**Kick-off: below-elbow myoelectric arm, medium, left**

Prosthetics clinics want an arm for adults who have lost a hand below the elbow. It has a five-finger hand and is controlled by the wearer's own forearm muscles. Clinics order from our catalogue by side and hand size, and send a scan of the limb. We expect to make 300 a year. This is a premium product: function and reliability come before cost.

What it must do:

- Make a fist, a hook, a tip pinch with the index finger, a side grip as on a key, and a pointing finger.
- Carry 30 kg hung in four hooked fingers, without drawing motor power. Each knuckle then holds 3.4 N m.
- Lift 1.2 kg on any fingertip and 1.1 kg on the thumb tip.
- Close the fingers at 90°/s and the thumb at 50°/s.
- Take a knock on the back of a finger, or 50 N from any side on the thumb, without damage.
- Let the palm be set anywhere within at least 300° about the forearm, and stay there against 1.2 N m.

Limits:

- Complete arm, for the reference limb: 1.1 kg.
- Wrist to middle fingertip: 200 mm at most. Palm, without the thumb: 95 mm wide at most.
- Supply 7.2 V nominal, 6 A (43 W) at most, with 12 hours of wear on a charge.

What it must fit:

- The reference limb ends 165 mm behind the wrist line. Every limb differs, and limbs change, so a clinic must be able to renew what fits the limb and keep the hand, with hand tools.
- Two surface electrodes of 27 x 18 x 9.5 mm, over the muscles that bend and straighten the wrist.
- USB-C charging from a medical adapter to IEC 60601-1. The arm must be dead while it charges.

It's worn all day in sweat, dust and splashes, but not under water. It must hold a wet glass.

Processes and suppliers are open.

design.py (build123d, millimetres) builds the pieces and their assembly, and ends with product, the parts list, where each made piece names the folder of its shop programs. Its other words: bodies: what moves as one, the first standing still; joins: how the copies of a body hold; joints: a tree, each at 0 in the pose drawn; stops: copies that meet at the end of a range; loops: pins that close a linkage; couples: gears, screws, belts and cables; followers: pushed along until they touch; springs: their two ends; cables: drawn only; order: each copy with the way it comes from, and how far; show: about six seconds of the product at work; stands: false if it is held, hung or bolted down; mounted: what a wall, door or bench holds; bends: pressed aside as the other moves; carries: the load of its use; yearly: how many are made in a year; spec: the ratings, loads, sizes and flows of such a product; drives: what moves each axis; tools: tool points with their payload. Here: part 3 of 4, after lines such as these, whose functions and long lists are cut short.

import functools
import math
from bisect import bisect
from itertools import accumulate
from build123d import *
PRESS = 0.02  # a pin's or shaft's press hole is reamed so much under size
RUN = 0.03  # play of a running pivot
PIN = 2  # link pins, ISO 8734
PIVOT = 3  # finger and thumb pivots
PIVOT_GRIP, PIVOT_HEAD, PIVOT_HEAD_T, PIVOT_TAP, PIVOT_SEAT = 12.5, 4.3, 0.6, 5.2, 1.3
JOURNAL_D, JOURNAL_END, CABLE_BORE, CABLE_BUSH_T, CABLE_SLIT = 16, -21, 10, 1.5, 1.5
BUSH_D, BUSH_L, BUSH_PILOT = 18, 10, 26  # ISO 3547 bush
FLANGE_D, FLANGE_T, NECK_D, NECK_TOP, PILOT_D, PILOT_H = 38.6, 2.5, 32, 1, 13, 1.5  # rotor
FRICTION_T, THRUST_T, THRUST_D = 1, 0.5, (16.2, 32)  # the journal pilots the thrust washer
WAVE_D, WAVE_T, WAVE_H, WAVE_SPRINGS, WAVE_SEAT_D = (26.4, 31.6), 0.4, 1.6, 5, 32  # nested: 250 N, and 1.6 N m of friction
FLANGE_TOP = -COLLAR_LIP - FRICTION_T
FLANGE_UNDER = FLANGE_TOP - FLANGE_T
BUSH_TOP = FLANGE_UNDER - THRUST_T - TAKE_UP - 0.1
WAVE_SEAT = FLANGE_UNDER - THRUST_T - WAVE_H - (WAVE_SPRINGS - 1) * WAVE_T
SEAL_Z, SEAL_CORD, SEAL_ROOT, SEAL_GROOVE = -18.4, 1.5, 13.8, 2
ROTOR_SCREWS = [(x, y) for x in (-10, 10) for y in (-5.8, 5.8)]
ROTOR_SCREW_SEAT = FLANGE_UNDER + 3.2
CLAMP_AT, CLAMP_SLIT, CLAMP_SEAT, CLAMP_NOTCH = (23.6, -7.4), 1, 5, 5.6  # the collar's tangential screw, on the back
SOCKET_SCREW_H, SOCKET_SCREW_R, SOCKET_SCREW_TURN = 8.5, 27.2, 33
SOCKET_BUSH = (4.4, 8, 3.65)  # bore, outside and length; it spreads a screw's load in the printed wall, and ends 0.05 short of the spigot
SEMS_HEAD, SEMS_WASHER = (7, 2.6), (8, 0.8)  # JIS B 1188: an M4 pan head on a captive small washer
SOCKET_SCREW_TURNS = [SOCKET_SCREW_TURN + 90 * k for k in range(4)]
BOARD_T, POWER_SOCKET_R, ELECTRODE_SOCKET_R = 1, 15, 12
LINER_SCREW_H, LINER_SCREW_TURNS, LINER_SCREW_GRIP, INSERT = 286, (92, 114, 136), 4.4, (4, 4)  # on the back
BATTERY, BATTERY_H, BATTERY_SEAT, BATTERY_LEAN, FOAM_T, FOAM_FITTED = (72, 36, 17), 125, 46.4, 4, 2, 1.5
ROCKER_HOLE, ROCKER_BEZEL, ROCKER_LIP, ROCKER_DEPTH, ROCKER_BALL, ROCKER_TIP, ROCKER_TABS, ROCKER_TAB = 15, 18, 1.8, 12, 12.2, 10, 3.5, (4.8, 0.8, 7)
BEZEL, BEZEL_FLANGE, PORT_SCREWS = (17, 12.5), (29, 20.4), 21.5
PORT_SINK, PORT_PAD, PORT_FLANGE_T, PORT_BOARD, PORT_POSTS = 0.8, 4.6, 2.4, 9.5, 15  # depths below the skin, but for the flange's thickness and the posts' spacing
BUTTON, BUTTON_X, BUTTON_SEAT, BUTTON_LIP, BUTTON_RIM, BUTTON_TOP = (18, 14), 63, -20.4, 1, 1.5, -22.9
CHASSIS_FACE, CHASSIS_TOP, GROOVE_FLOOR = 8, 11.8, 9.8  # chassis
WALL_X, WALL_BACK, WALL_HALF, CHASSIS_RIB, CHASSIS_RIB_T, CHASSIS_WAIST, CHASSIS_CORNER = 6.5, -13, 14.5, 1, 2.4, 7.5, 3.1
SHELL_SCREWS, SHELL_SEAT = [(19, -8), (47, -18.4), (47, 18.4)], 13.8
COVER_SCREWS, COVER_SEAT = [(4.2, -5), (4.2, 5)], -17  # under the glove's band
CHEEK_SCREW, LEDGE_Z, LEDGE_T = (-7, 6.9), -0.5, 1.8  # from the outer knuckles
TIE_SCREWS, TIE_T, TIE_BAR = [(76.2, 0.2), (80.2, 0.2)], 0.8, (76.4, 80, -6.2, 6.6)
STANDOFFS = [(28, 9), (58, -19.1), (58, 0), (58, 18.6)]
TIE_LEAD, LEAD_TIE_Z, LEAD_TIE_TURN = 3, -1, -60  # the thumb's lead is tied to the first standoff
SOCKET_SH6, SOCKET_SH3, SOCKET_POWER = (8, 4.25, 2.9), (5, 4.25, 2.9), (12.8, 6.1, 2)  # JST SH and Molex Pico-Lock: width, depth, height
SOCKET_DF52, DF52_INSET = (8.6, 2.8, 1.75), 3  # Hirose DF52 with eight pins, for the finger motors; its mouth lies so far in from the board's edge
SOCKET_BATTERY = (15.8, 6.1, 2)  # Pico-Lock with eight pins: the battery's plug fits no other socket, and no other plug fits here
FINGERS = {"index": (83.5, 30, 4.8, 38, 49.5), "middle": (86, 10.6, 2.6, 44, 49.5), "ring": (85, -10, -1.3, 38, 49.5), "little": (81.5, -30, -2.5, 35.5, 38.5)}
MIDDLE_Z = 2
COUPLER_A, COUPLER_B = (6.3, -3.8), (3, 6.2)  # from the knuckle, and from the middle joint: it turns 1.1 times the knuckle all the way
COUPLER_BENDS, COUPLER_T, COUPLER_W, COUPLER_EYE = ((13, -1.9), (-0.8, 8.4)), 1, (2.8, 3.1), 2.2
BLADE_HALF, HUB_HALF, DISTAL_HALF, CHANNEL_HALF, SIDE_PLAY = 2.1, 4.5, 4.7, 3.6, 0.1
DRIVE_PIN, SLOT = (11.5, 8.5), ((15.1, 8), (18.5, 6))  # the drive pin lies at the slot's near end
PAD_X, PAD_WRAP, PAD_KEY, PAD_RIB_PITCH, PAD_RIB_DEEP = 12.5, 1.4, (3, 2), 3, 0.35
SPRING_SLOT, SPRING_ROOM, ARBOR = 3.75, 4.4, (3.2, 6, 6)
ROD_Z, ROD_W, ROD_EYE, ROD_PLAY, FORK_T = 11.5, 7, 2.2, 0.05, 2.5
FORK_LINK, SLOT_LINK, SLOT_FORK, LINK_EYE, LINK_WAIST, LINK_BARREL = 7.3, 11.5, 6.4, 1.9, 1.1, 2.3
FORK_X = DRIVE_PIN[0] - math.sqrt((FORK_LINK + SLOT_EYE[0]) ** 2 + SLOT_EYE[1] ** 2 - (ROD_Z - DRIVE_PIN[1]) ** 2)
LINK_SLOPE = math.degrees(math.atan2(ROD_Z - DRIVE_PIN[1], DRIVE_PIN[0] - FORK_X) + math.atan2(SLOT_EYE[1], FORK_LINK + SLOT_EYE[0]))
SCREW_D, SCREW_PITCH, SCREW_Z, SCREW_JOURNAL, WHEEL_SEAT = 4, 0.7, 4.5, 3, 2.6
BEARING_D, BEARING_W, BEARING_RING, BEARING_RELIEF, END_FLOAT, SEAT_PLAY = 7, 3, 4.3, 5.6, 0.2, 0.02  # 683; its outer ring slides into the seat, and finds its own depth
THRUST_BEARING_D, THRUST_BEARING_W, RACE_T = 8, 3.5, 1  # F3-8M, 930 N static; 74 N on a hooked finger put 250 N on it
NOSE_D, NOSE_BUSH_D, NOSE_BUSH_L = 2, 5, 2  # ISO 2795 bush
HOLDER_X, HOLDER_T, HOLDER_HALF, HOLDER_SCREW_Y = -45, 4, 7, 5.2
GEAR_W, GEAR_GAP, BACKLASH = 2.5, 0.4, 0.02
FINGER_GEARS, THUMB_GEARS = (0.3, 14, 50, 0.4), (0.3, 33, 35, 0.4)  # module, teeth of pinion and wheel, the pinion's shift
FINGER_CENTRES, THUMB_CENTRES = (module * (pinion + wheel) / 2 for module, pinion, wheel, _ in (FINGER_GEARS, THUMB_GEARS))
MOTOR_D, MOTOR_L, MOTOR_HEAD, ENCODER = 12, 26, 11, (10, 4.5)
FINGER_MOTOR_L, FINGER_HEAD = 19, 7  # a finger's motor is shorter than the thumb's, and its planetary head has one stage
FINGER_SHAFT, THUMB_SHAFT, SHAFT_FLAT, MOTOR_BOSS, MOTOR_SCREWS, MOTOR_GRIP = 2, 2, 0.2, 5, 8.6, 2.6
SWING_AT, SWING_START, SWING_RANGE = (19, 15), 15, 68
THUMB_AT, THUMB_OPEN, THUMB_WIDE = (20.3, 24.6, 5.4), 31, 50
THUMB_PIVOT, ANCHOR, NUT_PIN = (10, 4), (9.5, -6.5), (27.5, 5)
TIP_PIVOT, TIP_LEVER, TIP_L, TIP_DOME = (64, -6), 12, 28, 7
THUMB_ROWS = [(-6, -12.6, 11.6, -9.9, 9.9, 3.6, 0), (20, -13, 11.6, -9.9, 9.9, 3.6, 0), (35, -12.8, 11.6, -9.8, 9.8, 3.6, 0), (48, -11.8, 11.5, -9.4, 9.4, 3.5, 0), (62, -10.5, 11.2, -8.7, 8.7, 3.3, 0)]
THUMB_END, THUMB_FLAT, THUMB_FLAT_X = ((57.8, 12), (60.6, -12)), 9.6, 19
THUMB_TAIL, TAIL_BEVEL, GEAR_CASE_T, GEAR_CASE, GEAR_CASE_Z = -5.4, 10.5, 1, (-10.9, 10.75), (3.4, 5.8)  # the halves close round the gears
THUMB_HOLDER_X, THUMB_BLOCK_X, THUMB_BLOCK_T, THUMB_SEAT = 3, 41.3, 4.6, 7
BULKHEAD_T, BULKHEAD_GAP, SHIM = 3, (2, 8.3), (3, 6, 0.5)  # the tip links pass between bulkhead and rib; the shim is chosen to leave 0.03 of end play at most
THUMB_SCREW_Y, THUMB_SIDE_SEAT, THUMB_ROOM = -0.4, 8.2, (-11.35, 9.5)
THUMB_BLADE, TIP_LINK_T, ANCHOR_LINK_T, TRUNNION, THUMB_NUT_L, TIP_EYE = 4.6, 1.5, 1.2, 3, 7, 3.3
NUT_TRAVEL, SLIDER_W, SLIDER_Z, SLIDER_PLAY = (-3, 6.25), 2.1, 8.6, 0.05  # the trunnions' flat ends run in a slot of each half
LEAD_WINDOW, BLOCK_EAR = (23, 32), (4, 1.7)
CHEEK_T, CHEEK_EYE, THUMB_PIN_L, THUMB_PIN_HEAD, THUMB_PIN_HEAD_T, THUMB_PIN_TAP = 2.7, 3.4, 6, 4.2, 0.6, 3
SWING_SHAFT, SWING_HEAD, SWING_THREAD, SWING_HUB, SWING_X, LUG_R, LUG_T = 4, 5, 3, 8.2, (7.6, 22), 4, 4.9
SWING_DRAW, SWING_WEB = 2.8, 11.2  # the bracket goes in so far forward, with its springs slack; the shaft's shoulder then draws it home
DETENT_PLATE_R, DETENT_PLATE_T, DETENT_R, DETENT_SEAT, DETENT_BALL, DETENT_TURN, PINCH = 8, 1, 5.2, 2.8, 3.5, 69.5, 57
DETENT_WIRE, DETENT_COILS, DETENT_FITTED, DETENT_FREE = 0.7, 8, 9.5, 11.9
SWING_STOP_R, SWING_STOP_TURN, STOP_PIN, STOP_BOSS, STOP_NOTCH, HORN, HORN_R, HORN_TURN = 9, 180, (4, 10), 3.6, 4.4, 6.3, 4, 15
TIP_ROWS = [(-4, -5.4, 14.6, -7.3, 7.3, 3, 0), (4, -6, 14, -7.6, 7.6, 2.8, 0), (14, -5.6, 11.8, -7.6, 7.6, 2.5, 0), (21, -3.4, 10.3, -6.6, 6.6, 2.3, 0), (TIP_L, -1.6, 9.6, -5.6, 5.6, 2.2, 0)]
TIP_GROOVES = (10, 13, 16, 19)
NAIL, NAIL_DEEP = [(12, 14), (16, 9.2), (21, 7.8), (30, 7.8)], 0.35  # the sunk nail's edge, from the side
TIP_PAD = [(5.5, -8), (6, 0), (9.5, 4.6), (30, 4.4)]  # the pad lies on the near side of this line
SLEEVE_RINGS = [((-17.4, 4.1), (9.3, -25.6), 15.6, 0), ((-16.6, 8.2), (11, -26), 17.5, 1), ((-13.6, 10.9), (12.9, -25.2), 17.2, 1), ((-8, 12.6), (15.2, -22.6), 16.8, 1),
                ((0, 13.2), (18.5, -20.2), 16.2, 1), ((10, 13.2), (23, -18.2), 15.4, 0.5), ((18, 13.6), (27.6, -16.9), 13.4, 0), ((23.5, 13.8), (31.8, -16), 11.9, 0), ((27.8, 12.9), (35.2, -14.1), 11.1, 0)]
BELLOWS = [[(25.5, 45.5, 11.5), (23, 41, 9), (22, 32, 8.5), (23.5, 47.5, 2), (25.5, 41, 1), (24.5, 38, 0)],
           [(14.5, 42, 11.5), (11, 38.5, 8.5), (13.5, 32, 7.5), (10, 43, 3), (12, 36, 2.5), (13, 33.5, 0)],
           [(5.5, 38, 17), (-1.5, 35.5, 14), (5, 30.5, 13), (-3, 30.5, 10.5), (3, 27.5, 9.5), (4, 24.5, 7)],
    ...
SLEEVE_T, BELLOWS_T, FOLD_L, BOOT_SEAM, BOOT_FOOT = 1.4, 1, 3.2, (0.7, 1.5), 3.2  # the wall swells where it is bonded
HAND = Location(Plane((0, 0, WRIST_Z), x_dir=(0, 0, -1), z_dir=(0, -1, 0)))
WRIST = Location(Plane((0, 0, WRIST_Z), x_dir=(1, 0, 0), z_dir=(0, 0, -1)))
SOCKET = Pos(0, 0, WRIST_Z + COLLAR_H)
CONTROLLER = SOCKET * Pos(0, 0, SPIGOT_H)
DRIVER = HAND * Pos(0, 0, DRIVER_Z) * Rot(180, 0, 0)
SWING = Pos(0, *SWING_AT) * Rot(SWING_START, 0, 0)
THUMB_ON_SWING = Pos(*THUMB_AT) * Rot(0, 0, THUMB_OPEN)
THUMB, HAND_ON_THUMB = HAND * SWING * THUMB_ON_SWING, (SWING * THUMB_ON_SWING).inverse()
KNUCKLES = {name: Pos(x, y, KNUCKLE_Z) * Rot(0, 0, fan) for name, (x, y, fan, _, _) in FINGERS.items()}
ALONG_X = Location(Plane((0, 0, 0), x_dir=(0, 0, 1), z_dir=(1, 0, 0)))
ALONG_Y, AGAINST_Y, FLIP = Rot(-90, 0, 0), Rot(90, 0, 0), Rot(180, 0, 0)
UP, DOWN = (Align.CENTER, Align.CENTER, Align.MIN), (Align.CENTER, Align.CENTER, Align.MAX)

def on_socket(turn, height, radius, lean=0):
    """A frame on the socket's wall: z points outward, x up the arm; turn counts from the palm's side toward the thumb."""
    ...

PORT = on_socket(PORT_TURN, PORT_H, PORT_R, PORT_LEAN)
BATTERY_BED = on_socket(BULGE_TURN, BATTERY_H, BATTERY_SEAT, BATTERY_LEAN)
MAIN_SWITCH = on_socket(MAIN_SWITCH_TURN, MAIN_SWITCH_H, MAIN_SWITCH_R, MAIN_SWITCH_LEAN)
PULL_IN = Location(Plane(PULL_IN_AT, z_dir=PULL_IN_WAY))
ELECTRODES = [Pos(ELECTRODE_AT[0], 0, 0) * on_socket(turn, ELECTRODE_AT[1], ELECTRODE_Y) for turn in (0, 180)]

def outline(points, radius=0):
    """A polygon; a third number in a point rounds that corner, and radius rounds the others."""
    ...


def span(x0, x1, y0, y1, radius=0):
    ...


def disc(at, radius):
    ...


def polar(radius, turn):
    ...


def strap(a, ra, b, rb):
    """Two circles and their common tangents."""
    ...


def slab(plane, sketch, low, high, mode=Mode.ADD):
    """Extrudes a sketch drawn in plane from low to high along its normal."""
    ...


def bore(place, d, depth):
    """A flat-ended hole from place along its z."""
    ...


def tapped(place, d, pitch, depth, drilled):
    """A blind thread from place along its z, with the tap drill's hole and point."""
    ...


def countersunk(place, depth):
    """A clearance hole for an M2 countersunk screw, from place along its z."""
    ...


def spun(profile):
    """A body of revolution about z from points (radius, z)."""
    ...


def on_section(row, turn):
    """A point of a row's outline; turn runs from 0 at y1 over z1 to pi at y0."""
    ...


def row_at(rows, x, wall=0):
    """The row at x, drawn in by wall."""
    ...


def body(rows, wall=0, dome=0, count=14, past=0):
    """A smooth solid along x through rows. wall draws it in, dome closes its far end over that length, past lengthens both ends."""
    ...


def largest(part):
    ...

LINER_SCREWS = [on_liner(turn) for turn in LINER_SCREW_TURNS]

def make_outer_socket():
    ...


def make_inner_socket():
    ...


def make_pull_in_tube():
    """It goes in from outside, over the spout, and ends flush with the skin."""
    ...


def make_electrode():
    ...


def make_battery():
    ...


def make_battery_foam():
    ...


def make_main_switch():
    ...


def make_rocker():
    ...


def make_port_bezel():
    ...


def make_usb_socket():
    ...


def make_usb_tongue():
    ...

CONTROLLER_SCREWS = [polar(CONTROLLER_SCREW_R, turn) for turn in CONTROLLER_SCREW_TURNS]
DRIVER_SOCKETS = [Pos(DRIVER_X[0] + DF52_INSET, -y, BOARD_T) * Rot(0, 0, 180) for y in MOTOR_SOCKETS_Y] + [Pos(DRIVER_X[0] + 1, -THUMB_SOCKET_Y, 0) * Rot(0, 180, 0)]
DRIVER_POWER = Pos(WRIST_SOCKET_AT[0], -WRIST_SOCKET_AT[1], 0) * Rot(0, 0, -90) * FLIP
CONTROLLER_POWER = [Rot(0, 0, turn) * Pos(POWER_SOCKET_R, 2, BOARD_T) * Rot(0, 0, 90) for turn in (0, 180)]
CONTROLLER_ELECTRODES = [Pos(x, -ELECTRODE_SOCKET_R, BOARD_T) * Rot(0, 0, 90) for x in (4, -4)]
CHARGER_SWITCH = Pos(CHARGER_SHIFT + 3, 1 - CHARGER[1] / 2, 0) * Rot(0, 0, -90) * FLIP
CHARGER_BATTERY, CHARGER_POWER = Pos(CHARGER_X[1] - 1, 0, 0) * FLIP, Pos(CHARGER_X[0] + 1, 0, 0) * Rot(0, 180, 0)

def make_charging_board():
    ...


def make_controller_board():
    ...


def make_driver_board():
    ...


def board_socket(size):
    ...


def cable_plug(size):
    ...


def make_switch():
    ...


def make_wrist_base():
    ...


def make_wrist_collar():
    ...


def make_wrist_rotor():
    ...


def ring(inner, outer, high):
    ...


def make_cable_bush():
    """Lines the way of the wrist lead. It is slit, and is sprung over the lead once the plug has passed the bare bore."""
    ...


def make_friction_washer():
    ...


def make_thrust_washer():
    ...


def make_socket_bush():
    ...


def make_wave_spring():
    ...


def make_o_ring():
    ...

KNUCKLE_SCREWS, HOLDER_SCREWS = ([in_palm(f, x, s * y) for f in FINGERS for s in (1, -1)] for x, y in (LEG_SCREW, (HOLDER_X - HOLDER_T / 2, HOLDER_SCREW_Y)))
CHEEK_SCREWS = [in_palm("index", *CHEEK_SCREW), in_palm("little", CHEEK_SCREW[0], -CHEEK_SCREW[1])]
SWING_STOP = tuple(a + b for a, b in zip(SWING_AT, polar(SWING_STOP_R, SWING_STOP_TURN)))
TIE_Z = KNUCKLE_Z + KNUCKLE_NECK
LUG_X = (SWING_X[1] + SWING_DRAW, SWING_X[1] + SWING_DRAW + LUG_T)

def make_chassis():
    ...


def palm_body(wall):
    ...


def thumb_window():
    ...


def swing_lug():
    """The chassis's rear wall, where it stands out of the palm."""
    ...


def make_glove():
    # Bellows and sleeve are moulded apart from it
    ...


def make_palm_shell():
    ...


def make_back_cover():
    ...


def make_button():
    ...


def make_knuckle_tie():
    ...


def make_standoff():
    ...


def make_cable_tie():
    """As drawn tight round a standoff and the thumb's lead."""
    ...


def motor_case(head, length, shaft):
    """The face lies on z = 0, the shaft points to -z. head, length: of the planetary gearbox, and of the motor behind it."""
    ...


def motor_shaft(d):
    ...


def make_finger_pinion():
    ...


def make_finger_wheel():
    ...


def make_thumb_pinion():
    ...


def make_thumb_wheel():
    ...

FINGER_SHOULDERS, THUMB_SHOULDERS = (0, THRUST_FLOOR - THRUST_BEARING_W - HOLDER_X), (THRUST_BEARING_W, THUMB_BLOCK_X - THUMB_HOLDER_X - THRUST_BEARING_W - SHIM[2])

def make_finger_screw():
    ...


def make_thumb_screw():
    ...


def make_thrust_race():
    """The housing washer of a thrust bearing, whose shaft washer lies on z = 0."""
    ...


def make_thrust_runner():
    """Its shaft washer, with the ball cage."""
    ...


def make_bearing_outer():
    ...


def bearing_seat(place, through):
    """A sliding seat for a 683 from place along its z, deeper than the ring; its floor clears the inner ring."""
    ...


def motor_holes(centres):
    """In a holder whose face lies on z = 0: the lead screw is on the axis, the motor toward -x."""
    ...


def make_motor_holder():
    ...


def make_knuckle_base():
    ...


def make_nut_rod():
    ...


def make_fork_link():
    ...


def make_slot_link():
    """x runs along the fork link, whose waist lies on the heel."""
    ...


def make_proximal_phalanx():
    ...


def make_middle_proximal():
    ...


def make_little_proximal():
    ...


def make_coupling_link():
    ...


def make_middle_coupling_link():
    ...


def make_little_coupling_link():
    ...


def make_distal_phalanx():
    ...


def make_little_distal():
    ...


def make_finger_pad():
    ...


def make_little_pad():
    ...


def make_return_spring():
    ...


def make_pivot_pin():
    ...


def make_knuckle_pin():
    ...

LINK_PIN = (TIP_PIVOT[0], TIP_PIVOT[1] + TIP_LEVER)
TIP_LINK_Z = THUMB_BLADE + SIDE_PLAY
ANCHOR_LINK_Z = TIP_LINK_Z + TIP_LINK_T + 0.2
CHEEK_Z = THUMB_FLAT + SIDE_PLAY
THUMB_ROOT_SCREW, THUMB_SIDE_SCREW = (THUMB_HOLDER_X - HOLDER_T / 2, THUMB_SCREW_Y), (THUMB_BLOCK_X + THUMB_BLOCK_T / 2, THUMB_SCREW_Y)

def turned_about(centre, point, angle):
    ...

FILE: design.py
def slider_slot():
    half = (SLIDER_W + SLIDER_PLAY) / 2
    return strap((NUT_PIN[0] + NUT_TRAVEL[0] - 1, NUT_PIN[1]), half, (NUT_PIN[0] + NUT_TRAVEL[1] + 1, NUT_PIN[1]), half)


def thumb_half():
    """The half toward the viewer. The pockets are."""
    low, high = THUMB_ROOM
    (x0, y0), (x1, y1) = THUMB_END
    room = TIP_LINK_Z + TIP_LINK_T + 0.1
    wide, shut = (turned_about(THUMB_PIVOT, ANCHOR, a) for a in (THUMB_OPEN - THUMB_WIDE, THUMB_OPEN))
    rear, front, case = THUMB_HOLDER_X - HOLDER_T, THUMB_BLOCK_X + THUMB_BLOCK_T, THUMB_TAIL + GEAR_CASE_T
    (under, over), reach = BULKHEAD_GAP, NUT_PIN[0] + NUT_TRAVEL[1] + 3.2
    with BuildPart() as half:
        add(body(THUMB_ROWS, count=8))
        slab(Plane.XY, outline([(THUMB_TAIL, -TAIL_BEVEL), (THUMB_TAIL + 4, -TAIL_BEVEL - 4), (x1, -20), (x1, y1), (x0, y0), (x0, 20), (THUMB_TAIL + 4, TAIL_BEVEL + 4), (THUMB_TAIL, TAIL_BEVEL)]),
             0.02, 12, Mode.INTERSECT)
        slab(Plane.XY, span(-9, THUMB_FLAT_X, -20, 20), THUMB_FLAT, 12, Mode.SUBTRACT)
        for sides, deep in zip((GEAR_CASE, (low + 1, high)), GEAR_CASE_Z):  # gears
            slab(Plane.XY, span(case, rear + 2.5, *sides, 1.05), 0, deep, Mode.SUBTRACT)
        slab(Plane.XY, span(rear - 1.6, THUMB_HOLDER_X + MOTOR_HEAD + MOTOR_L + 1.5, low, high, 1.5), 0, GEAR_CASE_Z[0], Mode.SUBTRACT)  # motor and screw
        # The motor holder bears on the rear end of these pockets, and the bearing block on the bulkhead and on the rib over it
        links = outline([(rear, low + 1, 1.3), (front, low + 1, 1.3), (front, under), (front + BULKHEAD_T, under, 0.5), (front + BULKHEAD_T, low + 2.6, 1.5), (70, low + 2.6), (70, high),
                         (front + BULKHEAD_T + 2, high, 3), (front + BULKHEAD_T, over, 0.5), (front, over), (front, high, 1.05), (15, high, 1.5), (15, 0.5, 1.5), (7, 0.5, 1.5), (7, high, 1.5),
                         (rear, high, 1.3)])
        slab(Plane.XY, links, 0, TIP_LINK_Z, Mode.SUBTRACT)
        slab(Plane.XY, links - span(TIP_PIVOT[0] - 12, 71, -20, TIP_PIVOT[1] + TIP_EYE + 0.5, 2), 0, room, Mode.SUBTRACT)
        slab(Plane.XY, span(front - 2.2, front, over, high + 1, 1.05), 0, THUMB_BLADE, Mode.SUBTRACT)  # relief for the block's corner
        slab(Plane.XY, span(*LEAD_WINDOW, -20, 0), 0, room, Mode.SUBTRACT)  # the motor's lead comes out here
        slab(Plane.XY, span(x1 - 2.2, 70, -20, 0, 1.5), 0, TIP_LINK_Z, Mode.SUBTRACT)  # the tip bends into it
        slab(Plane.XY, span(rear, THUMB_HOLDER_X + 0.05, -4.6, high, 1.3), 0, THUMB_SEAT, Mode.SUBTRACT)  # seats the motor holder
        slab(Plane.XY, span(THUMB_BLOCK_X - 0.05, front, THUMB_SCREW_Y - BLOCK_EAR[0] - 1.6, THUMB_SCREW_Y + BLOCK_EAR[1] + 1.6, 1.5), 0, THUMB_SEAT, Mode.SUBTRACT)  # seats the bearing block
        slab(Plane.XY, outline([(2.8, -9.5), (18, -9.5), (reach, 2.4), (reach, 7.8), (NUT_PIN[0] - 5, 7.8), (2.8, -3.6)], 1.5), 0, ANCHOR_LINK_Z + ANCHOR_LINK_T + 0.1, Mode.SUBTRACT)  # anchor link
        slab(Plane.XY, slider_slot(), 0, SLIDER_Z + 0.1, Mode.SUBTRACT)  # takes the links' side pull off the screw
        slab(Plane.XY, outline([(wide[0] - 2, -20), (shut[0] + 2, -20), (shut[0] + 2, shut[1] + 1.9, 1.7), (wide[0] - 2, wide[1] + 1.9, 1.7)]), 0, 12, Mode.SUBTRACT)  # anchor pin
        slab(Plane.XY, strap((TIP_PIVOT[0] - 9, TIP_PIVOT[1] + 0.5), TIP_EYE, TIP_PIVOT, TIP_EYE), TIP_LINK_Z, TIP_LINK_Z + TIP_LINK_T)  # ear
        bore(Pos(*TIP_PIVOT, 0), PIVOT, 12)
        bore(Pos(*THUMB_PIVOT, 0), PIVOT + RUN, 12)
        countersunk(Pos(*THUMB_ROOT_SCREW, THUMB_FLAT) * FLIP, 4)
        bore(Pos(*THUMB_SIDE_SCREW, 0), 1.8, 12)
        bore(Pos(*THUMB_SIDE_SCREW, THUMB_SIDE_SEAT), 3.5, 12)
    return largest(half.part)


def make_thumb_front_half():
    return thumb_half()


def make_thumb_back_half():
    with BuildPart() as half:
        add(mirror(thumb_half(), Plane.XY, mode=Mode.PRIVATE))
    return half.part


def make_thumb_holder():
    tail, side, waist = -THUMB_CENTRES - MOTOR_D / 2, THUMB_SCREW_Y - NUT_PIN[1], MOTOR_D / 2 + 0.1
    end = THUMB_ROOM[1] - NUT_PIN[1] - 0.05
    with BuildPart() as holder:
        slab(Plane.XY, outline([(tail, -waist, 6), (0, -waist), (0, waist), (tail, waist, 6)]), -HOLDER_T, 0)
        slab(Plane.XY, outline([(side - 2.5, -THUMB_SEAT), (end - 1.6, -THUMB_SEAT), (end - 1.6, -waist), (end, -waist + 1.6), (end, waist - 1.6), (end - 1.6, waist), (end - 1.6, THUMB_SEAT), (side - 2.5, THUMB_SEAT)]), -HOLDER_T, 0)
        bearing_seat(Pos(0, 0, -HOLDER_T), HOLDER_T)  # from the gears' side: the face takes the thrust bearing
        motor_holes(THUMB_CENTRES)
        bore(Pos(side, -THUMB_SEAT, -HOLDER_T / 2) * ALONG_Y, 2, 2 * THUMB_SEAT)  # M2
    return holder.part


def make_thumb_block():
    """Its face takes the thrust of a push on the nail, and its two ears stand astride the encoder."""
    side, end = THUMB_SCREW_Y - NUT_PIN[1], THUMB_ROOM[1] - NUT_PIN[1] - 0.05
    tail, ear, waist = side - BLOCK_EAR[0], side + BLOCK_EAR[1], THUMB_BLADE - 0.2  # the tip links pass beside the waist
    with BuildPart() as block:
        slab(Plane.XY, outline([(tail, -THUMB_SEAT), (ear, -THUMB_SEAT), (ear, -waist, 1.5), (end, -waist, 1), (end, waist, 1), (ear, waist, 1.5), (ear, THUMB_SEAT), (tail, THUMB_SEAT)]),
             0, THUMB_BLOCK_T)
        bore(Pos(-THUMB_CENTRES, 0, 0), ENCODER[0] + 0.6, THUMB_BLOCK_T)
        bore(Pos(), NOSE_BUSH_D - PRESS, NOSE_BUSH_L)
        for inward in (ALONG_Y, AGAINST_Y):
            tapped(Pos(side, 0, THUMB_BLOCK_T / 2) * inward * Pos(0, 0, -THUMB_SEAT), 1.6, 0.35, 3.5, 4.5)
    return block.part


def make_thumb_nut():
    r = (TRUNNION - RUN) / 2
    with BuildPart() as nut:
        slab(Plane.XY, span(-THUMB_NUT_L / 2, THUMB_NUT_L / 2, -3.6, 3.6, 0.5), -THUMB_BLADE, THUMB_BLADE)
        Cylinder(r, 2 * (ANCHOR_LINK_Z + ANCHOR_LINK_T))
        slab(Plane.XY, disc((0, 0), r) & span(-r - 1, r + 1, -SLIDER_W / 2, SLIDER_W / 2), -SLIDER_Z, SLIDER_Z)
        bore(Pos(-THUMB_NUT_L / 2, 0, 0) * ALONG_X, SCREW_D, THUMB_NUT_L)  # M4
    return nut.part


def flat_link(length, thick, far_eye, far_hole):
    with BuildPart() as link:
        slab(Plane.XY, strap((0, 0), 2.3, (length, 0), 2.3), 0, thick)
        for x, eye in ((0, TRUNNION / 2 + 1), (length, far_eye)):
            slab(Plane.XY, disc((x, 0), eye), 0, thick)
        bore(Pos(), TRUNNION, thick)
        bore(Pos(length, 0, 0), far_hole, thick)
    return link.part


def make_anchor_link():
    return flat_link(math.dist(NUT_PIN, ANCHOR), ANCHOR_LINK_T, 2.7, PIVOT + RUN)


def make_tip_link():
    return flat_link(math.dist(NUT_PIN, LINK_PIN), TIP_LINK_T, 3, PIVOT)


@functools.cache
def tip_body():
    return body(TIP_ROWS, dome=TIP_DOME, count=12)


def tip_pad_room():
    with BuildPart() as room:
        slab(Plane.XY, outline([TIP_PAD[0], (*TIP_PAD[1], 3), (*TIP_PAD[2], 3), TIP_PAD[3], (TIP_PAD[3][0], TIP_PAD[0][1])]), -9, 9)
        slab(Plane.XY, outline([(4, 6), (4, -1.5), (TIP_L - 6, 1.6, 2), (TIP_L - 6, 6)]), -PAD_KEY[0] / 2, PAD_KEY[0] / 2, Mode.SUBTRACT)  # key
    return room.part


def make_thumb_tip():
    with BuildPart() as tip:
        add(tip_body())
        slab(Plane.XY, outline([NAIL[0], (*NAIL[1], 4), (*NAIL[2], 12), NAIL[3], (NAIL[3][0], NAIL[0][1])]), -9, 9, Mode.SUBTRACT)
        add(body(TIP_ROWS, NAIL_DEEP, dome=TIP_DOME, count=12))
        add(tip_pad_room(), mode=Mode.SUBTRACT)
        slab(Plane.XY, outline([(-3.4, -3.4, 3.3), (2, -8), (40, -8), (40, 20), (1, 20), (-3, TIP_LEVER + 2.4, 2.9), (-2, TIP_LEVER / 2, 5)]), -9, 9, Mode.INTERSECT)
        for low, high in ((THUMB_BLADE, 9), (-9, -THUMB_BLADE)):  # the ears and links lie in these
            slab(Plane.XY, span(-9, 1, -9, 20), low, high, Mode.SUBTRACT)
            for y in (0, TIP_LEVER):
                slab(Plane.XY, disc((0, y), TIP_EYE + 0.5), low, high, Mode.SUBTRACT)
        for y in (0, TIP_LEVER):
            bore(Pos(0, y, -9), PIVOT, 18)
    return largest(tip.part)


def make_thumb_pad():
    with BuildPart() as rubber:
        add(tip_body())
        add(tip_pad_room(), mode=Mode.INTERSECT)
        for x in TIP_GROOVES:
            row = row_at(TIP_ROWS, x + 0.4, PAD_RIB_DEEP)
            arch = [on_section((x, *row[1:]), math.radians(t)) for t in range(130, 231, 20)]
            corners = [arch[-1], Vector(x, arch[-1].Y, -9), Vector(x, -9, -9), Vector(x, -9, 9), Vector(x, arch[0].Y, 9), arch[0]]
            extrude(Face(Wire([Edge.make_spline(arch), *(Edge.make_line(a, b) for a, b in zip(corners, corners[1:]))])), amount=0.8, dir=(1, 0, 0), mode=Mode.SUBTRACT)
    return largest(rubber.part)


def on_swing(point):
    p = (THUMB_ON_SWING * Pos(*point, 0)).position
    return p.X, p.Y


DETENT_FACE = WALL_X + DETENT_PLATE_T
DETENT_DROP = (DETENT_BALL - math.sqrt(DETENT_BALL ** 2 - DETENT_SEAT ** 2)) / 2
# Each ball's place on the bracket, and how far it stands lifted out of its seat
DETENT_SPOTS = [(polar(DETENT_R, DETENT_TURN - behind + side), lift) for behind, lift in ((0, 0), (PINCH, DETENT_DROP)) for side in (0, 180)]
DETENT_SEATS = [polar(DETENT_R, SWING_START + DETENT_TURN + swing + side) for swing in (0, SWING_RANGE) for side in (0, 180)]
DETENT_BALL_X = DETENT_FACE + DETENT_BALL / 2 - DETENT_DROP
DETENT_SPRING_X = DETENT_BALL_X + math.sqrt(DETENT_BALL ** 2 - (DETENT_BALL - 2 * DETENT_WIRE) ** 2) / 2
SWING_JOURNAL, SWING_END, SWING_TIP, SWING_RELIEF, SWING_SLOT = SWING_X[1] - DETENT_FACE, LUG_X[1] - DETENT_FACE, -6, (2.3, 1.1), (0.8, 1.4)


def make_detent_plate():
    """The swing shaft clamps it, and the stop pin keeps it from turning."""
    stop, ear = polar(SWING_STOP_R, SWING_STOP_TURN), STOP_BOSS - 0.5
    with BuildPart() as plate:
        Cylinder(DETENT_PLATE_R, DETENT_PLATE_T, align=UP)
        slab(Plane.XY, strap((0, 0), ear, stop, ear), 0, DETENT_PLATE_T)
        bore(Pos(), SWING_THREAD + 0.1, DETENT_PLATE_T)
        bore(Pos(*stop, 0), STOP_PIN[0] + 0.1, DETENT_PLATE_T)
        for at in DETENT_SEATS:
            bore(Pos(*at, 0), DETENT_SEAT, DETENT_PLATE_T)
    return plate.part


def make_detent_spring():
    return ring(DETENT_BALL - 2 * DETENT_WIRE, DETENT_BALL, DETENT_FITTED)


def make_detent_ball():
    with BuildPart() as ball:
        Sphere(DETENT_BALL / 2)
    return ball.part


def make_swing_shaft():
    """A shoulder screw, M3 below z = 0; its slotted head is borne in the front lug."""
    t, r, head, (neck, relief), (wide, deep) = SWING_THREAD / 2, (SWING_SHAFT - RUN) / 2, (SWING_HEAD - RUN) / 2, SWING_RELIEF, SWING_SLOT
    with BuildPart() as shaft:
        add(spun([(0, SWING_TIP), (t - 0.4, SWING_TIP), (t, SWING_TIP + 0.4), (t, -relief), (neck / 2, -relief), (neck / 2, 0), (r - 0.1, 0), (r, 0.2), (r, SWING_JOURNAL),
                  (head - 0.1, SWING_JOURNAL), (head, SWING_JOURNAL + 0.3), (head, SWING_END), (0, SWING_END)]))
        slab(Plane.XY, span(-SWING_HEAD, SWING_HEAD, -wide / 2, wide / 2), SWING_END - deep, SWING_END, Mode.SUBTRACT)
    return shaft.part


def make_thumb_pin():
    """Pressed in up to its head, which bears on z = 0."""
    r, head = PIVOT / 2, THUMB_PIN_HEAD / 2
    with BuildPart() as pin:
        add(spun([(0, THUMB_PIN_HEAD_T), (head, THUMB_PIN_HEAD_T), (head, 0), (r, 0), (r, 0.3 - THUMB_PIN_L), (r - 0.15, -THUMB_PIN_L), (0, -THUMB_PIN_L)]))
        tapped(Pos(0, 0, THUMB_PIN_HEAD_T) * FLIP, 2, 0.4, THUMB_PIN_TAP, THUMB_PIN_TAP + 1)
    return pin.part


def make_thumb_bracket():
    x0, x1 = SWING_X
    mid, out = THUMB_AT[2], CHEEK_Z + CHEEK_T
    (px, py), (qx, qy) = on_swing(THUMB_PIVOT), on_swing(ANCHOR)
    beside = SWING_STOP_TURN - SWING_START
    opposed, notch = beside - SWING_RANGE, STOP_PIN[0] + 0.06
    with BuildPart() as bracket:
        end = outline([(0, -SWING_HUB), (SWING_WEB, mid - out), (45, mid - out), (45, mid - CHEEK_Z), (SWING_WEB, mid - CHEEK_Z, 3), (SWING_WEB, mid + CHEEK_Z, 3), (45, mid + CHEEK_Z), (45, mid + out),
                       (SWING_WEB - 1, mid + out, 3), (1, SWING_HUB - 1), (0, 0)])
        with BuildSketch(mode=Mode.PRIVATE) as view:
            add([end, *(strap((0, 0), SWING_HUB, polar(HORN, turn), HORN_R) for turn in (beside + HORN_TURN, opposed - HORN_TURN))])
            fillet(view.vertices().sort_by_distance((3, SWING_HUB + 1.5))[0], 4.2)
        slab(Plane.YZ, view.sketch, x0, 45)
        slab(Plane.XY, outline([(x0, -12), (x1, -12), (x1, SWING_WEB + 2, 4.2), (qx + CHEEK_EYE + 1.6, qy - 1.6, CHEEK_EYE), (px + 1.6, py + CHEEK_EYE + 2.6, CHEEK_EYE), (px - 6, py - 1, 5), (x0 + 5, SWING_WEB + 3, 5), (x0, SWING_WEB - 2, 3)]),
             -20, 30, Mode.INTERSECT)
        bore(Pos(x0, 0, 0) * ALONG_X, SWING_SHAFT, x1 - x0)
        with BuildSketch(Plane.YZ.offset(x0)):  # the stop pin meets its ends
            SlotArc(Edge.make_circle(SWING_STOP_R, start_angle=opposed, end_angle=beside), notch)
            add([strap(polar(SWING_STOP_R, turn), notch / 2, polar(SWING_STOP_R + 3, turn), notch / 2) for turn in (beside, opposed)])
        extrude(amount=STOP_NOTCH, mode=Mode.SUBTRACT)
        for x, y in ((px, py), (qx, qy)):
            bore(Pos(x, y, -20), PIVOT - PRESS, 50)
        for at, lift in DETENT_SPOTS:
            bore(Pos(x0, *at) * ALONG_X, DETENT_BALL + 0.1, DETENT_SPRING_X + lift + DETENT_FITTED - x0)
    return bracket.part


def sleeve_ring(k, wall=0):
    """Points round the thumb's root, in the palm's frame; wall draws them in."""
    outer, inner, half, bow = SLEEVE_RINGS[k]
    outer, inner, fullness = Vector(outer), Vector(inner), 2.6 + k / (len(SLEEVE_RINGS) - 1)
    along = (outer - inner).normalized()
    normal, reach = Vector(along.Y, -along.X), (outer - inner).length / 2 - wall
    points = [on_section((0, -1, 1, -1, 1, fullness, 0), math.radians(15 * i - 90)) for i in range(24)]
    return [(SWING * THUMB_ON_SWING * Pos((outer + inner) / 2 + along * reach * p.Y + Vector(0, 0, (half - wall) * p.Z) - normal * bow * p.Z * (p.Z + 2) / 3)).position for p in points]


def doubled(points):
    """A smooth row of points, with one more between each two; the first and the last only steer it."""
    return [p for before, a, b, after in zip(points, points[1:], points[2:], points[3:]) for p in (a, ((a + b) * 9 - before - after) / 16)]


def bellows_ring(k):
    """One column of the table."""
    return doubled([Vector(row[k]) for row in BELLOWS[-1:] + BELLOWS + BELLOWS[:2]])


def swept_ring(k, wall=0):
    """A ring of the sleeve, which is drawn forward on the back so that its mouth clears the palm."""
    return [p + (mouth - first) * (last - at).length / (last - first).length
            for p, at, mouth, first, last in zip(sleeve_ring(k, wall), sleeve_ring(k), bellows_ring(0), sleeve_ring(0), sleeve_ring(len(SLEEVE_RINGS) - 1))]


def turns_at(before, ring_, after):
    """For each point of a ring: the wall's way there, its outward normal, and half the angle by which it turns."""
    for i, at in enumerate(ring_):
        round_ = (ring_[i - 23] - ring_[i - 1]).normalized()
        come, go = ((step - round_ * step.dot(round_)).normalized() for step in (at - before[i], after[i] - at))
        onward = (come + go).normalized()
        out = onward.cross(round_)
        yield at, onward, out, math.atan2(come.dot(out), come.dot(onward))


def boot_seam(side):
    """The ring in which sleeve and bellows meet; side: 1 outside, -1 inside."""
    return [at + out * side * BOOT_SEAM[side < 0] for at, _, out, _ in turns_at(swept_ring(1), bellows_ring(0), bellows_ring(1))]


def fold(k, side):
    """Five rings that round a crest or a valley."""
    rings = [[] for _ in range(5)]
    for at, onward, out, half in turns_at(*(bellows_ring(k + step) for step in (-1, 0, 1))):
        for points, share in zip(rings, (-1, -0.5, 0, 0.5, 1)):
            turn, radius = share * half * 1.1, FOLD_L / 2 / (half * 1.1)
            points.append(at - out * radius + (out * math.cos(turn) + onward * math.sin(turn)) * (radius + side * BELLOWS_T / 2))
    return rings


def hoop(points):
    return Wire([Edge.make_spline(points, periodic=True, parameters=list(range(len(points) + 1)))])


def skin(*runs):
    """Faces through runs of rings, and straight ones across the gaps between the runs."""
    links = [[a[-1], b[0]] for a, b in zip(runs, runs[1:]) if a[-1] is not b[0]]
    return [Shell.make_loft([hoop(points) for points in run]).face() for run in [*runs, *links] if len(run) > 1]


def sleeve_wall(side):
    rings = [boot_seam(side), *(swept_ring(k, SLEEVE_T * (side < 0) * (1.2 if k < 3 else 1)) for k in range(1, len(SLEEVE_RINGS)))]
    lines = [[*doubled([line[0] * 2 - line[1], *line, line[-1] * 2 - line[-2]]), line[-1]] for line in zip(*rings)]
    close = [list(points) for points in zip(*lines)]
    return [close[k:k + 5] for k in range(0, len(close) - 1, 4)]


def bellows_wall(side):
    """Its last ring lies inside the palm."""
    valley, foot = bellows_ring(4), bellows_ring(5)
    sunk = [at + (at - last).normalized() * 2.5 for at, last in zip(foot, valley)]
    return [[boot_seam(side)], *(fold(k, side) for k in range(1, 5)), [[end + out * side * BOOT_FOOT / 2 for end, (_, _, out, _) in zip(sunk, turns_at(valley, foot, sunk))]]]


def rubber_wall(wall):
    """The solid between a wall's outside and its inside."""
    outside, inside = wall(1), wall(-1)
    rims = [face for end in (0, -1) for face in skin([outside[end][end], inside[end][end]])]
    return Solid(Shell([*skin(*outside), *skin(*inside), *rims])).fix()


def make_thumb_sleeve():
    with BuildPart() as sleeve:
        add(rubber_wall(sleeve_wall).moved(HAND_ON_THUMB))
    return sleeve.part


def under_bellows():
    """What its foot is bonded to."""
    return palm_body(0) - thumb_window(), swing_lug()


def make_thumb_bellows():
    with BuildPart() as bellows:
        add(rubber_wall(bellows_wall))
        for taken in under_bellows():
            add(taken, mode=Mode.SUBTRACT)
    return largest(bellows.part)


# ==== Standard parts

def pan_screw(d, length, head, high):
    """ISO 7045, or a tapping screw with the same head."""
    with BuildPart() as screw:
        add(spun([(0, -length), (0.38 * d, -length), (d / 2, 0.12 * d - length), (d / 2, 0), (head / 2, 0), (head / 2, 0.45 * high), (0.42 * head, 0.8 * high), (0.3 * head, high), (0, high)]))
        for turn in (0, 90):
            with Locations(Pos(0, 0, high) * Rot(0, 0, turn)):
                Box(0.55 * head, 0.12 * head, 0.6 * high, align=DOWN, mode=Mode.SUBTRACT)
    return screw.part


def sems_screw(d, length):
    """A pan head on its captive washer, which bears on z = 0."""
    washer, thick = SEMS_WASHER
    with BuildPart() as screw:
        add(pan_screw(d, length, *SEMS_HEAD).moved(Pos(0, 0, thick)))
        Cylinder(washer / 2, thick, align=UP)
    return screw.part


def socket_screw(profile, key, top):
    with BuildPart() as screw:
        add(spun(profile))
        with BuildSketch(Plane.XY.offset(top)):
            RegularPolygon(key / 2, 6, major_radius=False)
        extrude(amount=-0.6 * key, mode=Mode.SUBTRACT)
    return screw.part


def cap_screw(d, length, head, key):
    """ISO 4762."""
    return socket_screw([(0, -length), (0.38 * d, -length), (d / 2, 0.12 * d - length), (d / 2, 0), (head / 2, 0), (head / 2, d), (0, d)], key, d)


def sunk_screw(d, length, key):
    """ISO 10642."""
    return socket_screw([(0, -length), (0.4 * d, -length), (d / 2, 0.1 * d - length), (d / 2, -0.62 * d), (1.12 * d, 0), (0, 0)], key, 0)

def threaded_insert():
    """M3, heat-set."""
    with BuildPart() as insert:
        Cylinder(INSERT[0] / 2, INSERT[1], align=DOWN)
        bore(FLIP, 3, INSERT[1])
    return insert.part


def dowel(d, length):
    """ISO 8734."""
    with BuildPart() as pin:
        Cylinder(d / 2, length, align=UP)
        chamfer(pin.edges().filter_by(GeomType.CIRCLE), d / 10)
    return pin.part


# ==== Where the pieces lie

ROOTS = [HAND * place for place in KNUCKLES.values()]
MIDDLES = [root * Pos(row[3], 0, MIDDLE_Z) for root, row in zip(ROOTS, FINGERS.values())]
LINKS = [root * Pos(FORK_X, 0, ROD_Z) * Rot(0, LINK_SLOPE, 0) for root in ROOTS]
KNEES = [place * Pos(FORK_LINK, 0, 0) for place in LINKS]
STRIPS = [[root * Pos(0, y, 0) * AGAINST_Y for y in (BLADE_HALF + SIDE_PLAY + COUPLER_T, -BLADE_HALF - SIDE_PLAY)] for root in ROOTS]
COUPLER_PINS = [place * Pos(x, 0, z) for root, middle in zip(ROOTS, MIDDLES) for place, (x, z) in ((root, COUPLER_A), (middle, COUPLER_B))]
TIP = THUMB * Pos(*TIP_PIVOT, 0)
PIVOTS = [place * ALONG_Y for pair in zip(ROOTS, MIDDLES) for place in pair] + [TIP, TIP * Pos(0, TIP_LEVER, 0)]
DRIVES = [root * Pos(HOLDER_X, 0, SCREW_Z) * ALONG_X for root in ROOTS] + [THUMB * Pos(THUMB_HOLDER_X, NUT_PIN[1], 0) * Location(Plane.YZ)]
MOTORS = [drive * Pos(-centres, 0, 0) for drive, centres in zip(DRIVES, 4 * [FINGER_CENTRES] + [THUMB_CENTRES])]
BEARINGS = [drive * Pos(0, 0, -BEARING_W) for drive in DRIVES[:4]] + [DRIVES[4] * Pos(0, 0, -HOLDER_T)]
THRUSTS = [drive * Pos(0, 0, FINGER_SHOULDERS[1]) for drive in DRIVES[:4]] + [DRIVES[4] * Pos(0, 0, THUMB_SHOULDERS[1] + SHIM[2]), DRIVES[4] * Pos(0, 0, THUMB_SHOULDERS[0]) * FLIP]
NOSES = [place * Pos(0, 0, THRUST_BEARING_W) for place in THRUSTS[:5]]
DETENT_BALLS, DETENT_SPRINGS = ([HAND * SWING * Pos(x + lift, *at) * ALONG_X for at, lift in DETENT_SPOTS] for x in (DETENT_BALL_X, DETENT_SPRING_X))
GEARS = Pos(0, 0, -HOLDER_T - GEAR_GAP - GEAR_W)
HALF_TOOTH = Rot(0, 0, 180 / FINGER_GEARS[2])  # a gap of the finger's wheel faces its pinion
CHARGER_BOARD = SOCKET * PORT * Pos(0, 0, -PORT_BOARD - BOARD_T)
MOTOR_PLUGS = [DRIVER * place for place in DRIVER_SOCKETS]
POWER_PLUGS = [DRIVER * DRIVER_POWER, *(CONTROLLER * place for place in CONTROLLER_POWER), CHARGER_BOARD * CHARGER_POWER]
SIGNAL_PLUGS = [CONTROLLER * place for place in CONTROLLER_ELECTRODES]
SWITCH_PLUG, BATTERY_PLUG = CHARGER_BOARD * CHARGER_SWITCH, CHARGER_BOARD * CHARGER_BATTERY
LEAD_TIE = HAND * Pos(*STANDOFFS[0], LEAD_TIE_Z) * Rot(0, 0, LEAD_TIE_TURN)
CLAMP = WRIST * Pos(-CLAMP_SEAT, -CLAMP_AT[0], CLAMP_AT[1]) * Rot(0, -90, 0)


def thumb_links(to, z, thick):
    """The places of two links from the nut's trunnions, one on each side."""
    turn = math.degrees(math.atan2(to[1] - NUT_PIN[1], to[0] - NUT_PIN[0]))
    return [THUMB * Pos(*NUT_PIN, height) * Rot(0, 0, turn) for height in (z, -z - thick)]


def both_sides(point, z):
    """Two places that look out of the thumb's sides."""
    return [THUMB * Pos(*point, 0) * side * Pos(0, 0, z) for side in (Pos(), FLIP)]


def crosswise(length):
    return ALONG_Y * Pos(0, 0, -length / 2)


if __name__ == "__main__":
    electrode, pivot_pin, knuckle_pin, spring, standoff = make_electrode(), make_pivot_pin(), make_knuckle_pin(), make_return_spring(), make_standoff()
    knuckle_base, holder, nut_rod, fork_link, slot_link = make_knuckle_base(), make_motor_holder(), make_nut_rod(), make_fork_link(), make_slot_link()
    phalanx, distal_core, finger_pad = make_proximal_phalanx(), make_distal_phalanx(), make_finger_pad()
    strip, middle_strip, little_strip = make_coupling_link(), make_middle_coupling_link(), make_little_coupling_link()
    finger_screw, finger_pinion, finger_wheel = make_finger_screw(), make_finger_pinion(), make_finger_wheel()
    motor, shaft, arbor = motor_case(FINGER_HEAD, FINGER_MOTOR_L, FINGER_SHAFT), motor_shaft(FINGER_SHAFT), ring(*ARBOR)
    race, runner, nose_bush = make_thrust_race(), make_thrust_runner(), ring(NOSE_D, NOSE_BUSH_D, NOSE_BUSH_L)
    outer_ring, inner_ring = make_bearing_outer(), ring(SCREW_JOURNAL, BEARING_RING, BEARING_W)
    anchor_link, tip_link, socket_bush = make_anchor_link(), make_tip_link(), make_socket_bush()
    m4x10, m3x8 = sems_screw(4, 10), cap_screw(3, 8, 5.5, 2.5)
    m1_6x4, m1_6x5 = (pan_screw(1.6, length, 3.2, 1.3) for length in (4, 5))
    m2x4, m2x5, m2x8 = (pan_screw(2, length, 4, 1.6) for length in (4, 5, 8))
    sunk_m2x6, sunk_m2x8, sunk_m3x8, insert = sunk_screw(2, 6, 1.3), sunk_screw(2, 8, 1.3), sunk_screw(3, 8, 2), threaded_insert()
    tapping_1_7x8, tapping_2x5, tapping_2x8 = pan_screw(1.7, 8, 3.2, 1.41), pan_screw(2, 5, 3.8, 1.66), pan_screw(2, 8, 3.8, 1.66)
    pin_2x5, pin_2x6, pin_2x8, pin_2x12 = (dowel(PIN, length) for length in (5, 6, 8, 12))
    thumb_pin, wave_spring, detent_ball, detent_spring = make_thumb_pin(), make_wave_spring(), make_detent_ball(), make_detent_spring()
    motor_socket, power_socket, signal_socket = (board_socket(size) for size in (SOCKET_DF52, SOCKET_POWER, SOCKET_SH3))
    motor_plug, power_plug, signal_plug = (cable_plug(size) for size in (SOCKET_DF52, SOCKET_POWER, SOCKET_SH3))
    assembly = Compound(children=[
        SOCKET * make_outer_socket(),  # Outer socket-1
        SOCKET * make_inner_socket(),  # Inner socket-1
        SOCKET * PULL_IN * make_pull_in_tube(),  # Pull-in tube-1
        *[SOCKET * place * Pos(0, 0, -0.3) * insert for place in LINER_SCREWS],  # Socket insert
        *[SOCKET * place * Pos(0, 0, LINER_SCREW_GRIP) * sunk_m3x8 for place in LINER_SCREWS],  # Inner socket screw
        SOCKET * MAIN_SWITCH * make_main_switch(),  # Main switch-1
        SOCKET * MAIN_SWITCH * Rot(-ROCKER_TIP, 0, 0) * make_rocker(),  # Main switch rocker-1
        *[SOCKET * place * electrode for place in ELECTRODES],  # Electrode
        SOCKET * BATTERY_BED * Pos(0, 0, -FOAM_T) * make_battery_foam(),  # Battery foam-1
        SOCKET * BATTERY_BED * Pos(0, 0, -FOAM_FITTED) * make_battery(),  # Battery-1
        SOCKET * PORT * make_port_bezel(),  # Port bezel-1
        *[SOCKET * PORT * Pos(x, 0, -PORT_SINK) * tapping_2x8 for x in (-PORT_SCREWS / 2, PORT_SCREWS / 2)],  # Port screw
        CHARGER_BOARD * make_charging_board(),  # Charging board-1
        CHARGER_BOARD * Pos(0, 0, BOARD_T) * make_usb_socket(),  # USB socket-1
        CHARGER_BOARD * Pos(0, 0, BOARD_T) * make_usb_tongue(),  # USB socket insert-1
        *[CHARGER_BOARD * Pos(0, y, 0) * FLIP * tapping_2x5 for y in (-PORT_POSTS / 2, PORT_POSTS / 2)],  # Charging board screw
        *[SOCKET * on_socket(turn, SOCKET_SCREW_H, SOCKET_SCREW_R) * Pos(0, 0, -SOCKET_BUSH[2]) * socket_bush for turn in SOCKET_SCREW_TURNS],  # Socket bush
        *[SOCKET * on_socket(turn, SOCKET_SCREW_H, SOCKET_SCREW_R) * m4x10 for turn in SOCKET_SCREW_TURNS],  # Socket screw
        WRIST * make_wrist_base(),  # Wrist base-1
        WRIST * make_wrist_collar(),  # Wrist collar-1
        CLAMP * cap_screw(2, 10, 3.8, 1.5),  # Collar screw-1
        WRIST * Pos(0, 0, BUSH_TOP - BUSH_L) * ring(JOURNAL_D, BUSH_D, BUSH_L),  # Wrist bush-1
        *[WRIST * Pos(0, 0, WAVE_SEAT + k * WAVE_T) * wave_spring for k in range(WAVE_SPRINGS)],  # Wave spring
        WRIST * Pos(0, 0, FLANGE_UNDER - THRUST_T) * make_thrust_washer(),  # Thrust washer-1
        WRIST * Pos(0, 0, FLANGE_TOP) * make_friction_washer(),  # Friction washer-1
        WRIST * make_wrist_rotor(),  # Wrist rotor-1
        WRIST * make_cable_bush(),  # Cable bush-1
        WRIST * Pos(0, 0, SEAL_Z) * make_o_ring(),  # Wrist seal-1
        *[WRIST * Pos(x, y, ROTOR_SCREW_SEAT) * FLIP * m3x8 for x, y in ROTOR_SCREWS],  # Rotor screw
        CONTROLLER * make_controller_board(),  # Controller board-1
        *[CONTROLLER * Pos(x, y, BOARD_T) * m2x5 for x, y in CONTROLLER_SCREWS],  # Controller screw
        HAND * make_chassis(),  # Chassis-1
        HAND * make_palm_shell(),  # Palm shell-1
        *[HAND * Pos(x, y, SHELL_SEAT) * m2x5 for x, y in SHELL_SCREWS],  # Shell screw
        HAND * make_back_cover(),  # Back cover-1
        *[HAND * Pos(x, y, COVER_SEAT) * FLIP * m2x8 for x, y in COVER_SCREWS],  # Cover screw
        *[HAND * Pos(x, y, LEDGE_Z) * tapping_1_7x8 for x, y in CHEEK_SCREWS],  # Cheek screw
        HAND * Pos(0, 0, TIE_Z) * make_knuckle_tie(),  # Knuckle tie-1
        *[HAND * Pos(x, y, TIE_Z + TIE_T) * tapping_1_7x8 for x, y in TIE_SCREWS],  # Tie screw
        HAND * Pos(BUTTON_X, 0, BUTTON_SEAT) * FLIP * make_button(),  # Button-1
        HAND * make_glove(),  # Glove-1
        HAND * make_thumb_bellows(),  # Thumb bellows-1
        *[HAND * Pos(x, y, CHASSIS_FACE) * FLIP * standoff for x, y in STANDOFFS],  # Standoff
        DRIVER * make_driver_board(),  # Driver board-1
        *[DRIVER * Pos(x, -y, BOARD_T) * m2x5 for x, y in STANDOFFS],  # Driver board screw
        DRIVER * Pos(BUTTON_X, 0, BOARD_T) * make_switch(),  # Switch-1
        *[place * motor_socket for place in MOTOR_PLUGS[:4]],  # Motor socket
        *[place * motor_plug for place in MOTOR_PLUGS[:4]],  # Motor plug
        MOTOR_PLUGS[4] * board_socket(SOCKET_SH6),  # Thumb motor socket-1
        MOTOR_PLUGS[4] * cable_plug(SOCKET_SH6),  # Thumb motor plug-1
        *[place * power_socket for place in POWER_PLUGS],  # Power socket
        *[place * power_plug for place in POWER_PLUGS],  # Power plug
        BATTERY_PLUG * board_socket(SOCKET_BATTERY),  # Battery socket-1
        BATTERY_PLUG * cable_plug(SOCKET_BATTERY),  # Battery plug-1
        *[place * signal_socket for place in SIGNAL_PLUGS],  # Electrode socket
        *[place * signal_plug for place in SIGNAL_PLUGS],  # Electrode plug
        SWITCH_PLUG * signal_socket,  # Switch socket-1
        SWITCH_PLUG * signal_plug,  # Switch plug-1
        LEAD_TIE * make_cable_tie(),  # Cable tie-1
        *[root * knuckle_base for root in ROOTS],  # Knuckle base
        *[HAND * Pos(x, y, CHASSIS_TOP) * sunk_m2x6 for x, y in KNUCKLE_SCREWS],  # Knuckle screw
        *[drive * holder for drive in DRIVES[:4]],  # Motor holder
        *[HAND * Pos(x, y, CHASSIS_TOP) * sunk_m2x8 for x, y in HOLDER_SCREWS],  # Holder screw
        *[place * motor for place in MOTORS[:4]],  # Finger motor
        *[place * shaft for place in MOTORS[:4]],  # Finger motor shaft
        *[place * Pos(0, y, -MOTOR_GRIP) * FLIP * m1_6x5 for place in MOTORS for y in (-MOTOR_SCREWS / 2, MOTOR_SCREWS / 2)],  # Motor screw
        *[place * GEARS * finger_pinion for place in MOTORS[:4]],  # Finger pinion
        *[drive * GEARS * HALF_TOOTH * finger_wheel for drive in DRIVES[:4]],  # Finger wheel
        *[drive * finger_screw for drive in DRIVES[:4]],  # Finger lead screw
        *[place * outer_ring for place in BEARINGS],  # Bearing outer ring
        *[place * inner_ring for place in BEARINGS],  # Bearing inner ring
        *[place * race for place in THRUSTS],  # Thrust bearing race
        *[place * runner for place in THRUSTS],  # Thrust bearing runner
        *[place * nose_bush for place in NOSES],  # Nose bush
        *[root * nut_rod for root in ROOTS],  # Nut rod
        *[place * crosswise(FORK_T) * fork_link for place in LINKS],  # Fork link
        *[place * slot_link for place in KNEES],  # Slot link
        *[place * crosswise(6) * pin_2x6 for place in LINKS],  # Fork pin
        *[place * crosswise(5) * pin_2x5 for place in KNEES],  # Link pin
        *[root * Pos(DRIVE_PIN[0], 0, DRIVE_PIN[1]) * crosswise(12) * pin_2x12 for root in ROOTS],  # Drive pin
        *[root * phalanx for root in ROOTS[::2]],  # Proximal phalanx
        ROOTS[1] * make_middle_proximal(),  # Middle proximal phalanx-1
        ROOTS[3] * make_little_proximal(),  # Little proximal phalanx-1
        *[place * strip for place in STRIPS[0] + STRIPS[2]],  # Coupling link
        *[place * middle_strip for place in STRIPS[1]],  # Middle coupling link
        *[place * little_strip for place in STRIPS[3]],  # Little coupling link
        *[place * crosswise(8) * pin_2x8 for place in COUPLER_PINS],  # Coupling pin
        *[place * distal_core for place in MIDDLES[:3]],  # Distal phalanx
        MIDDLES[3] * make_little_distal(),  # Little distal phalanx-1
        *[place * finger_pad for place in MIDDLES[:3]],  # Finger pad
        MIDDLES[3] * make_little_pad(),  # Little finger pad-1
        *[place * spring for place in MIDDLES],  # Return spring
        *[place * crosswise(ARBOR[2]) * arbor for place in MIDDLES],  # Spring arbor
        *[place * Pos(0, 0, PIVOT_GRIP / 2) * pivot_pin for place in PIVOTS[:1] + PIVOTS[1:8:2] + PIVOTS[8:]],  # Pivot pin
        *[place * Pos(0, 0, PIVOT_GRIP / 2) * knuckle_pin for place in PIVOTS[2:8:2]],  # Knuckle pin
        *[place * FLIP * Pos(0, 0, PIVOT_GRIP / 2) * m2x4 for place in PIVOTS],  # Pivot screw
        HAND * SWING * make_thumb_bracket(),  # Thumb bracket-1
        HAND * Pos(DETENT_FACE, *SWING_AT) * ALONG_X * make_swing_shaft(),  # Swing shaft-1
        HAND * Pos(WALL_X, *SWING_AT) * Location(Plane.YZ) * make_detent_plate(),  # Detent plate-1
        *[place * detent_ball for place in DETENT_BALLS],  # Detent ball
        *[place * detent_spring for place in DETENT_SPRINGS],  # Detent spring
        HAND * Pos(NECK_TOP + 0.5, *SWING_STOP) * ALONG_X * dowel(*STOP_PIN),  # Swing stop pin-1
        *[place * thumb_pin for place in both_sides(THUMB_PIVOT, CHEEK_Z + CHEEK_T)],  # Thumb pivot pin
        *[place * thumb_pin for place in both_sides(ANCHOR, CHEEK_Z + CHEEK_T)],  # Anchor pin
        THUMB * make_thumb_front_half(),  # Thumb front half-1
        THUMB * make_thumb_back_half(),  # Thumb back half-1
        *[place * sunk_m2x6 for place in both_sides(THUMB_ROOT_SCREW, THUMB_FLAT)],  # Thumb root screw
        *[place * m1_6x4 for place in both_sides(THUMB_SIDE_SCREW, THUMB_SIDE_SEAT)],  # Thumb side screw
        DRIVES[4] * make_thumb_holder(),  # Thumb motor holder-1
        NOSES[4] * make_thumb_block(),  # Thumb bearing block-1
        DRIVES[4] * Pos(0, 0, THUMB_SHOULDERS[1]) * ring(*SHIM),  # Thumb shim-1
        MOTORS[4] * motor_case(MOTOR_HEAD, MOTOR_L, THUMB_SHAFT),  # Thumb gearmotor-1
        MOTORS[4] * motor_shaft(THUMB_SHAFT),  # Thumb gearmotor shaft-1
        MOTORS[4] * GEARS * make_thumb_pinion(),  # Thumb pinion-1
        DRIVES[4] * GEARS * make_thumb_wheel(),  # Thumb wheel-1
        DRIVES[4] * make_thumb_screw(),  # Thumb lead screw-1
        THUMB * Pos(*NUT_PIN, 0) * make_thumb_nut(),  # Thumb nut-1
        *[place * anchor_link for place in thumb_links(ANCHOR, ANCHOR_LINK_Z, ANCHOR_LINK_T)],  # Anchor link
        *[place * tip_link for place in thumb_links(LINK_PIN, TIP_LINK_Z, TIP_LINK_T)],  # Tip link
        TIP * make_thumb_tip(),  # Thumb tip-1
        TIP * make_thumb_pad(),  # Thumb pad-1
        THUMB * make_thumb_sleeve(),  # Thumb sleeve-1
    ])


# ==== The product

def spot(place, *at):
    return [round(v, 3) for v in (place * Pos(*at)).position]


def way(place, *to):
    return [round(v, 5) for v in ((place * Pos(*to)).position - place.position).normalized()]


def copies(name, *numbers):
    return [f"{name}-{n}" for n in numbers]


def pair(name, k):
    """The two copies that belong to finger or drive k."""
    return copies(name, 2 * k - 1, 2 * k)


def made(material, finish, *names, **more):
    return {name: {"folder": name.lower().replace(" ", "_").replace("-", "_"), "material": material, "finish": finish, **more} for name in names}
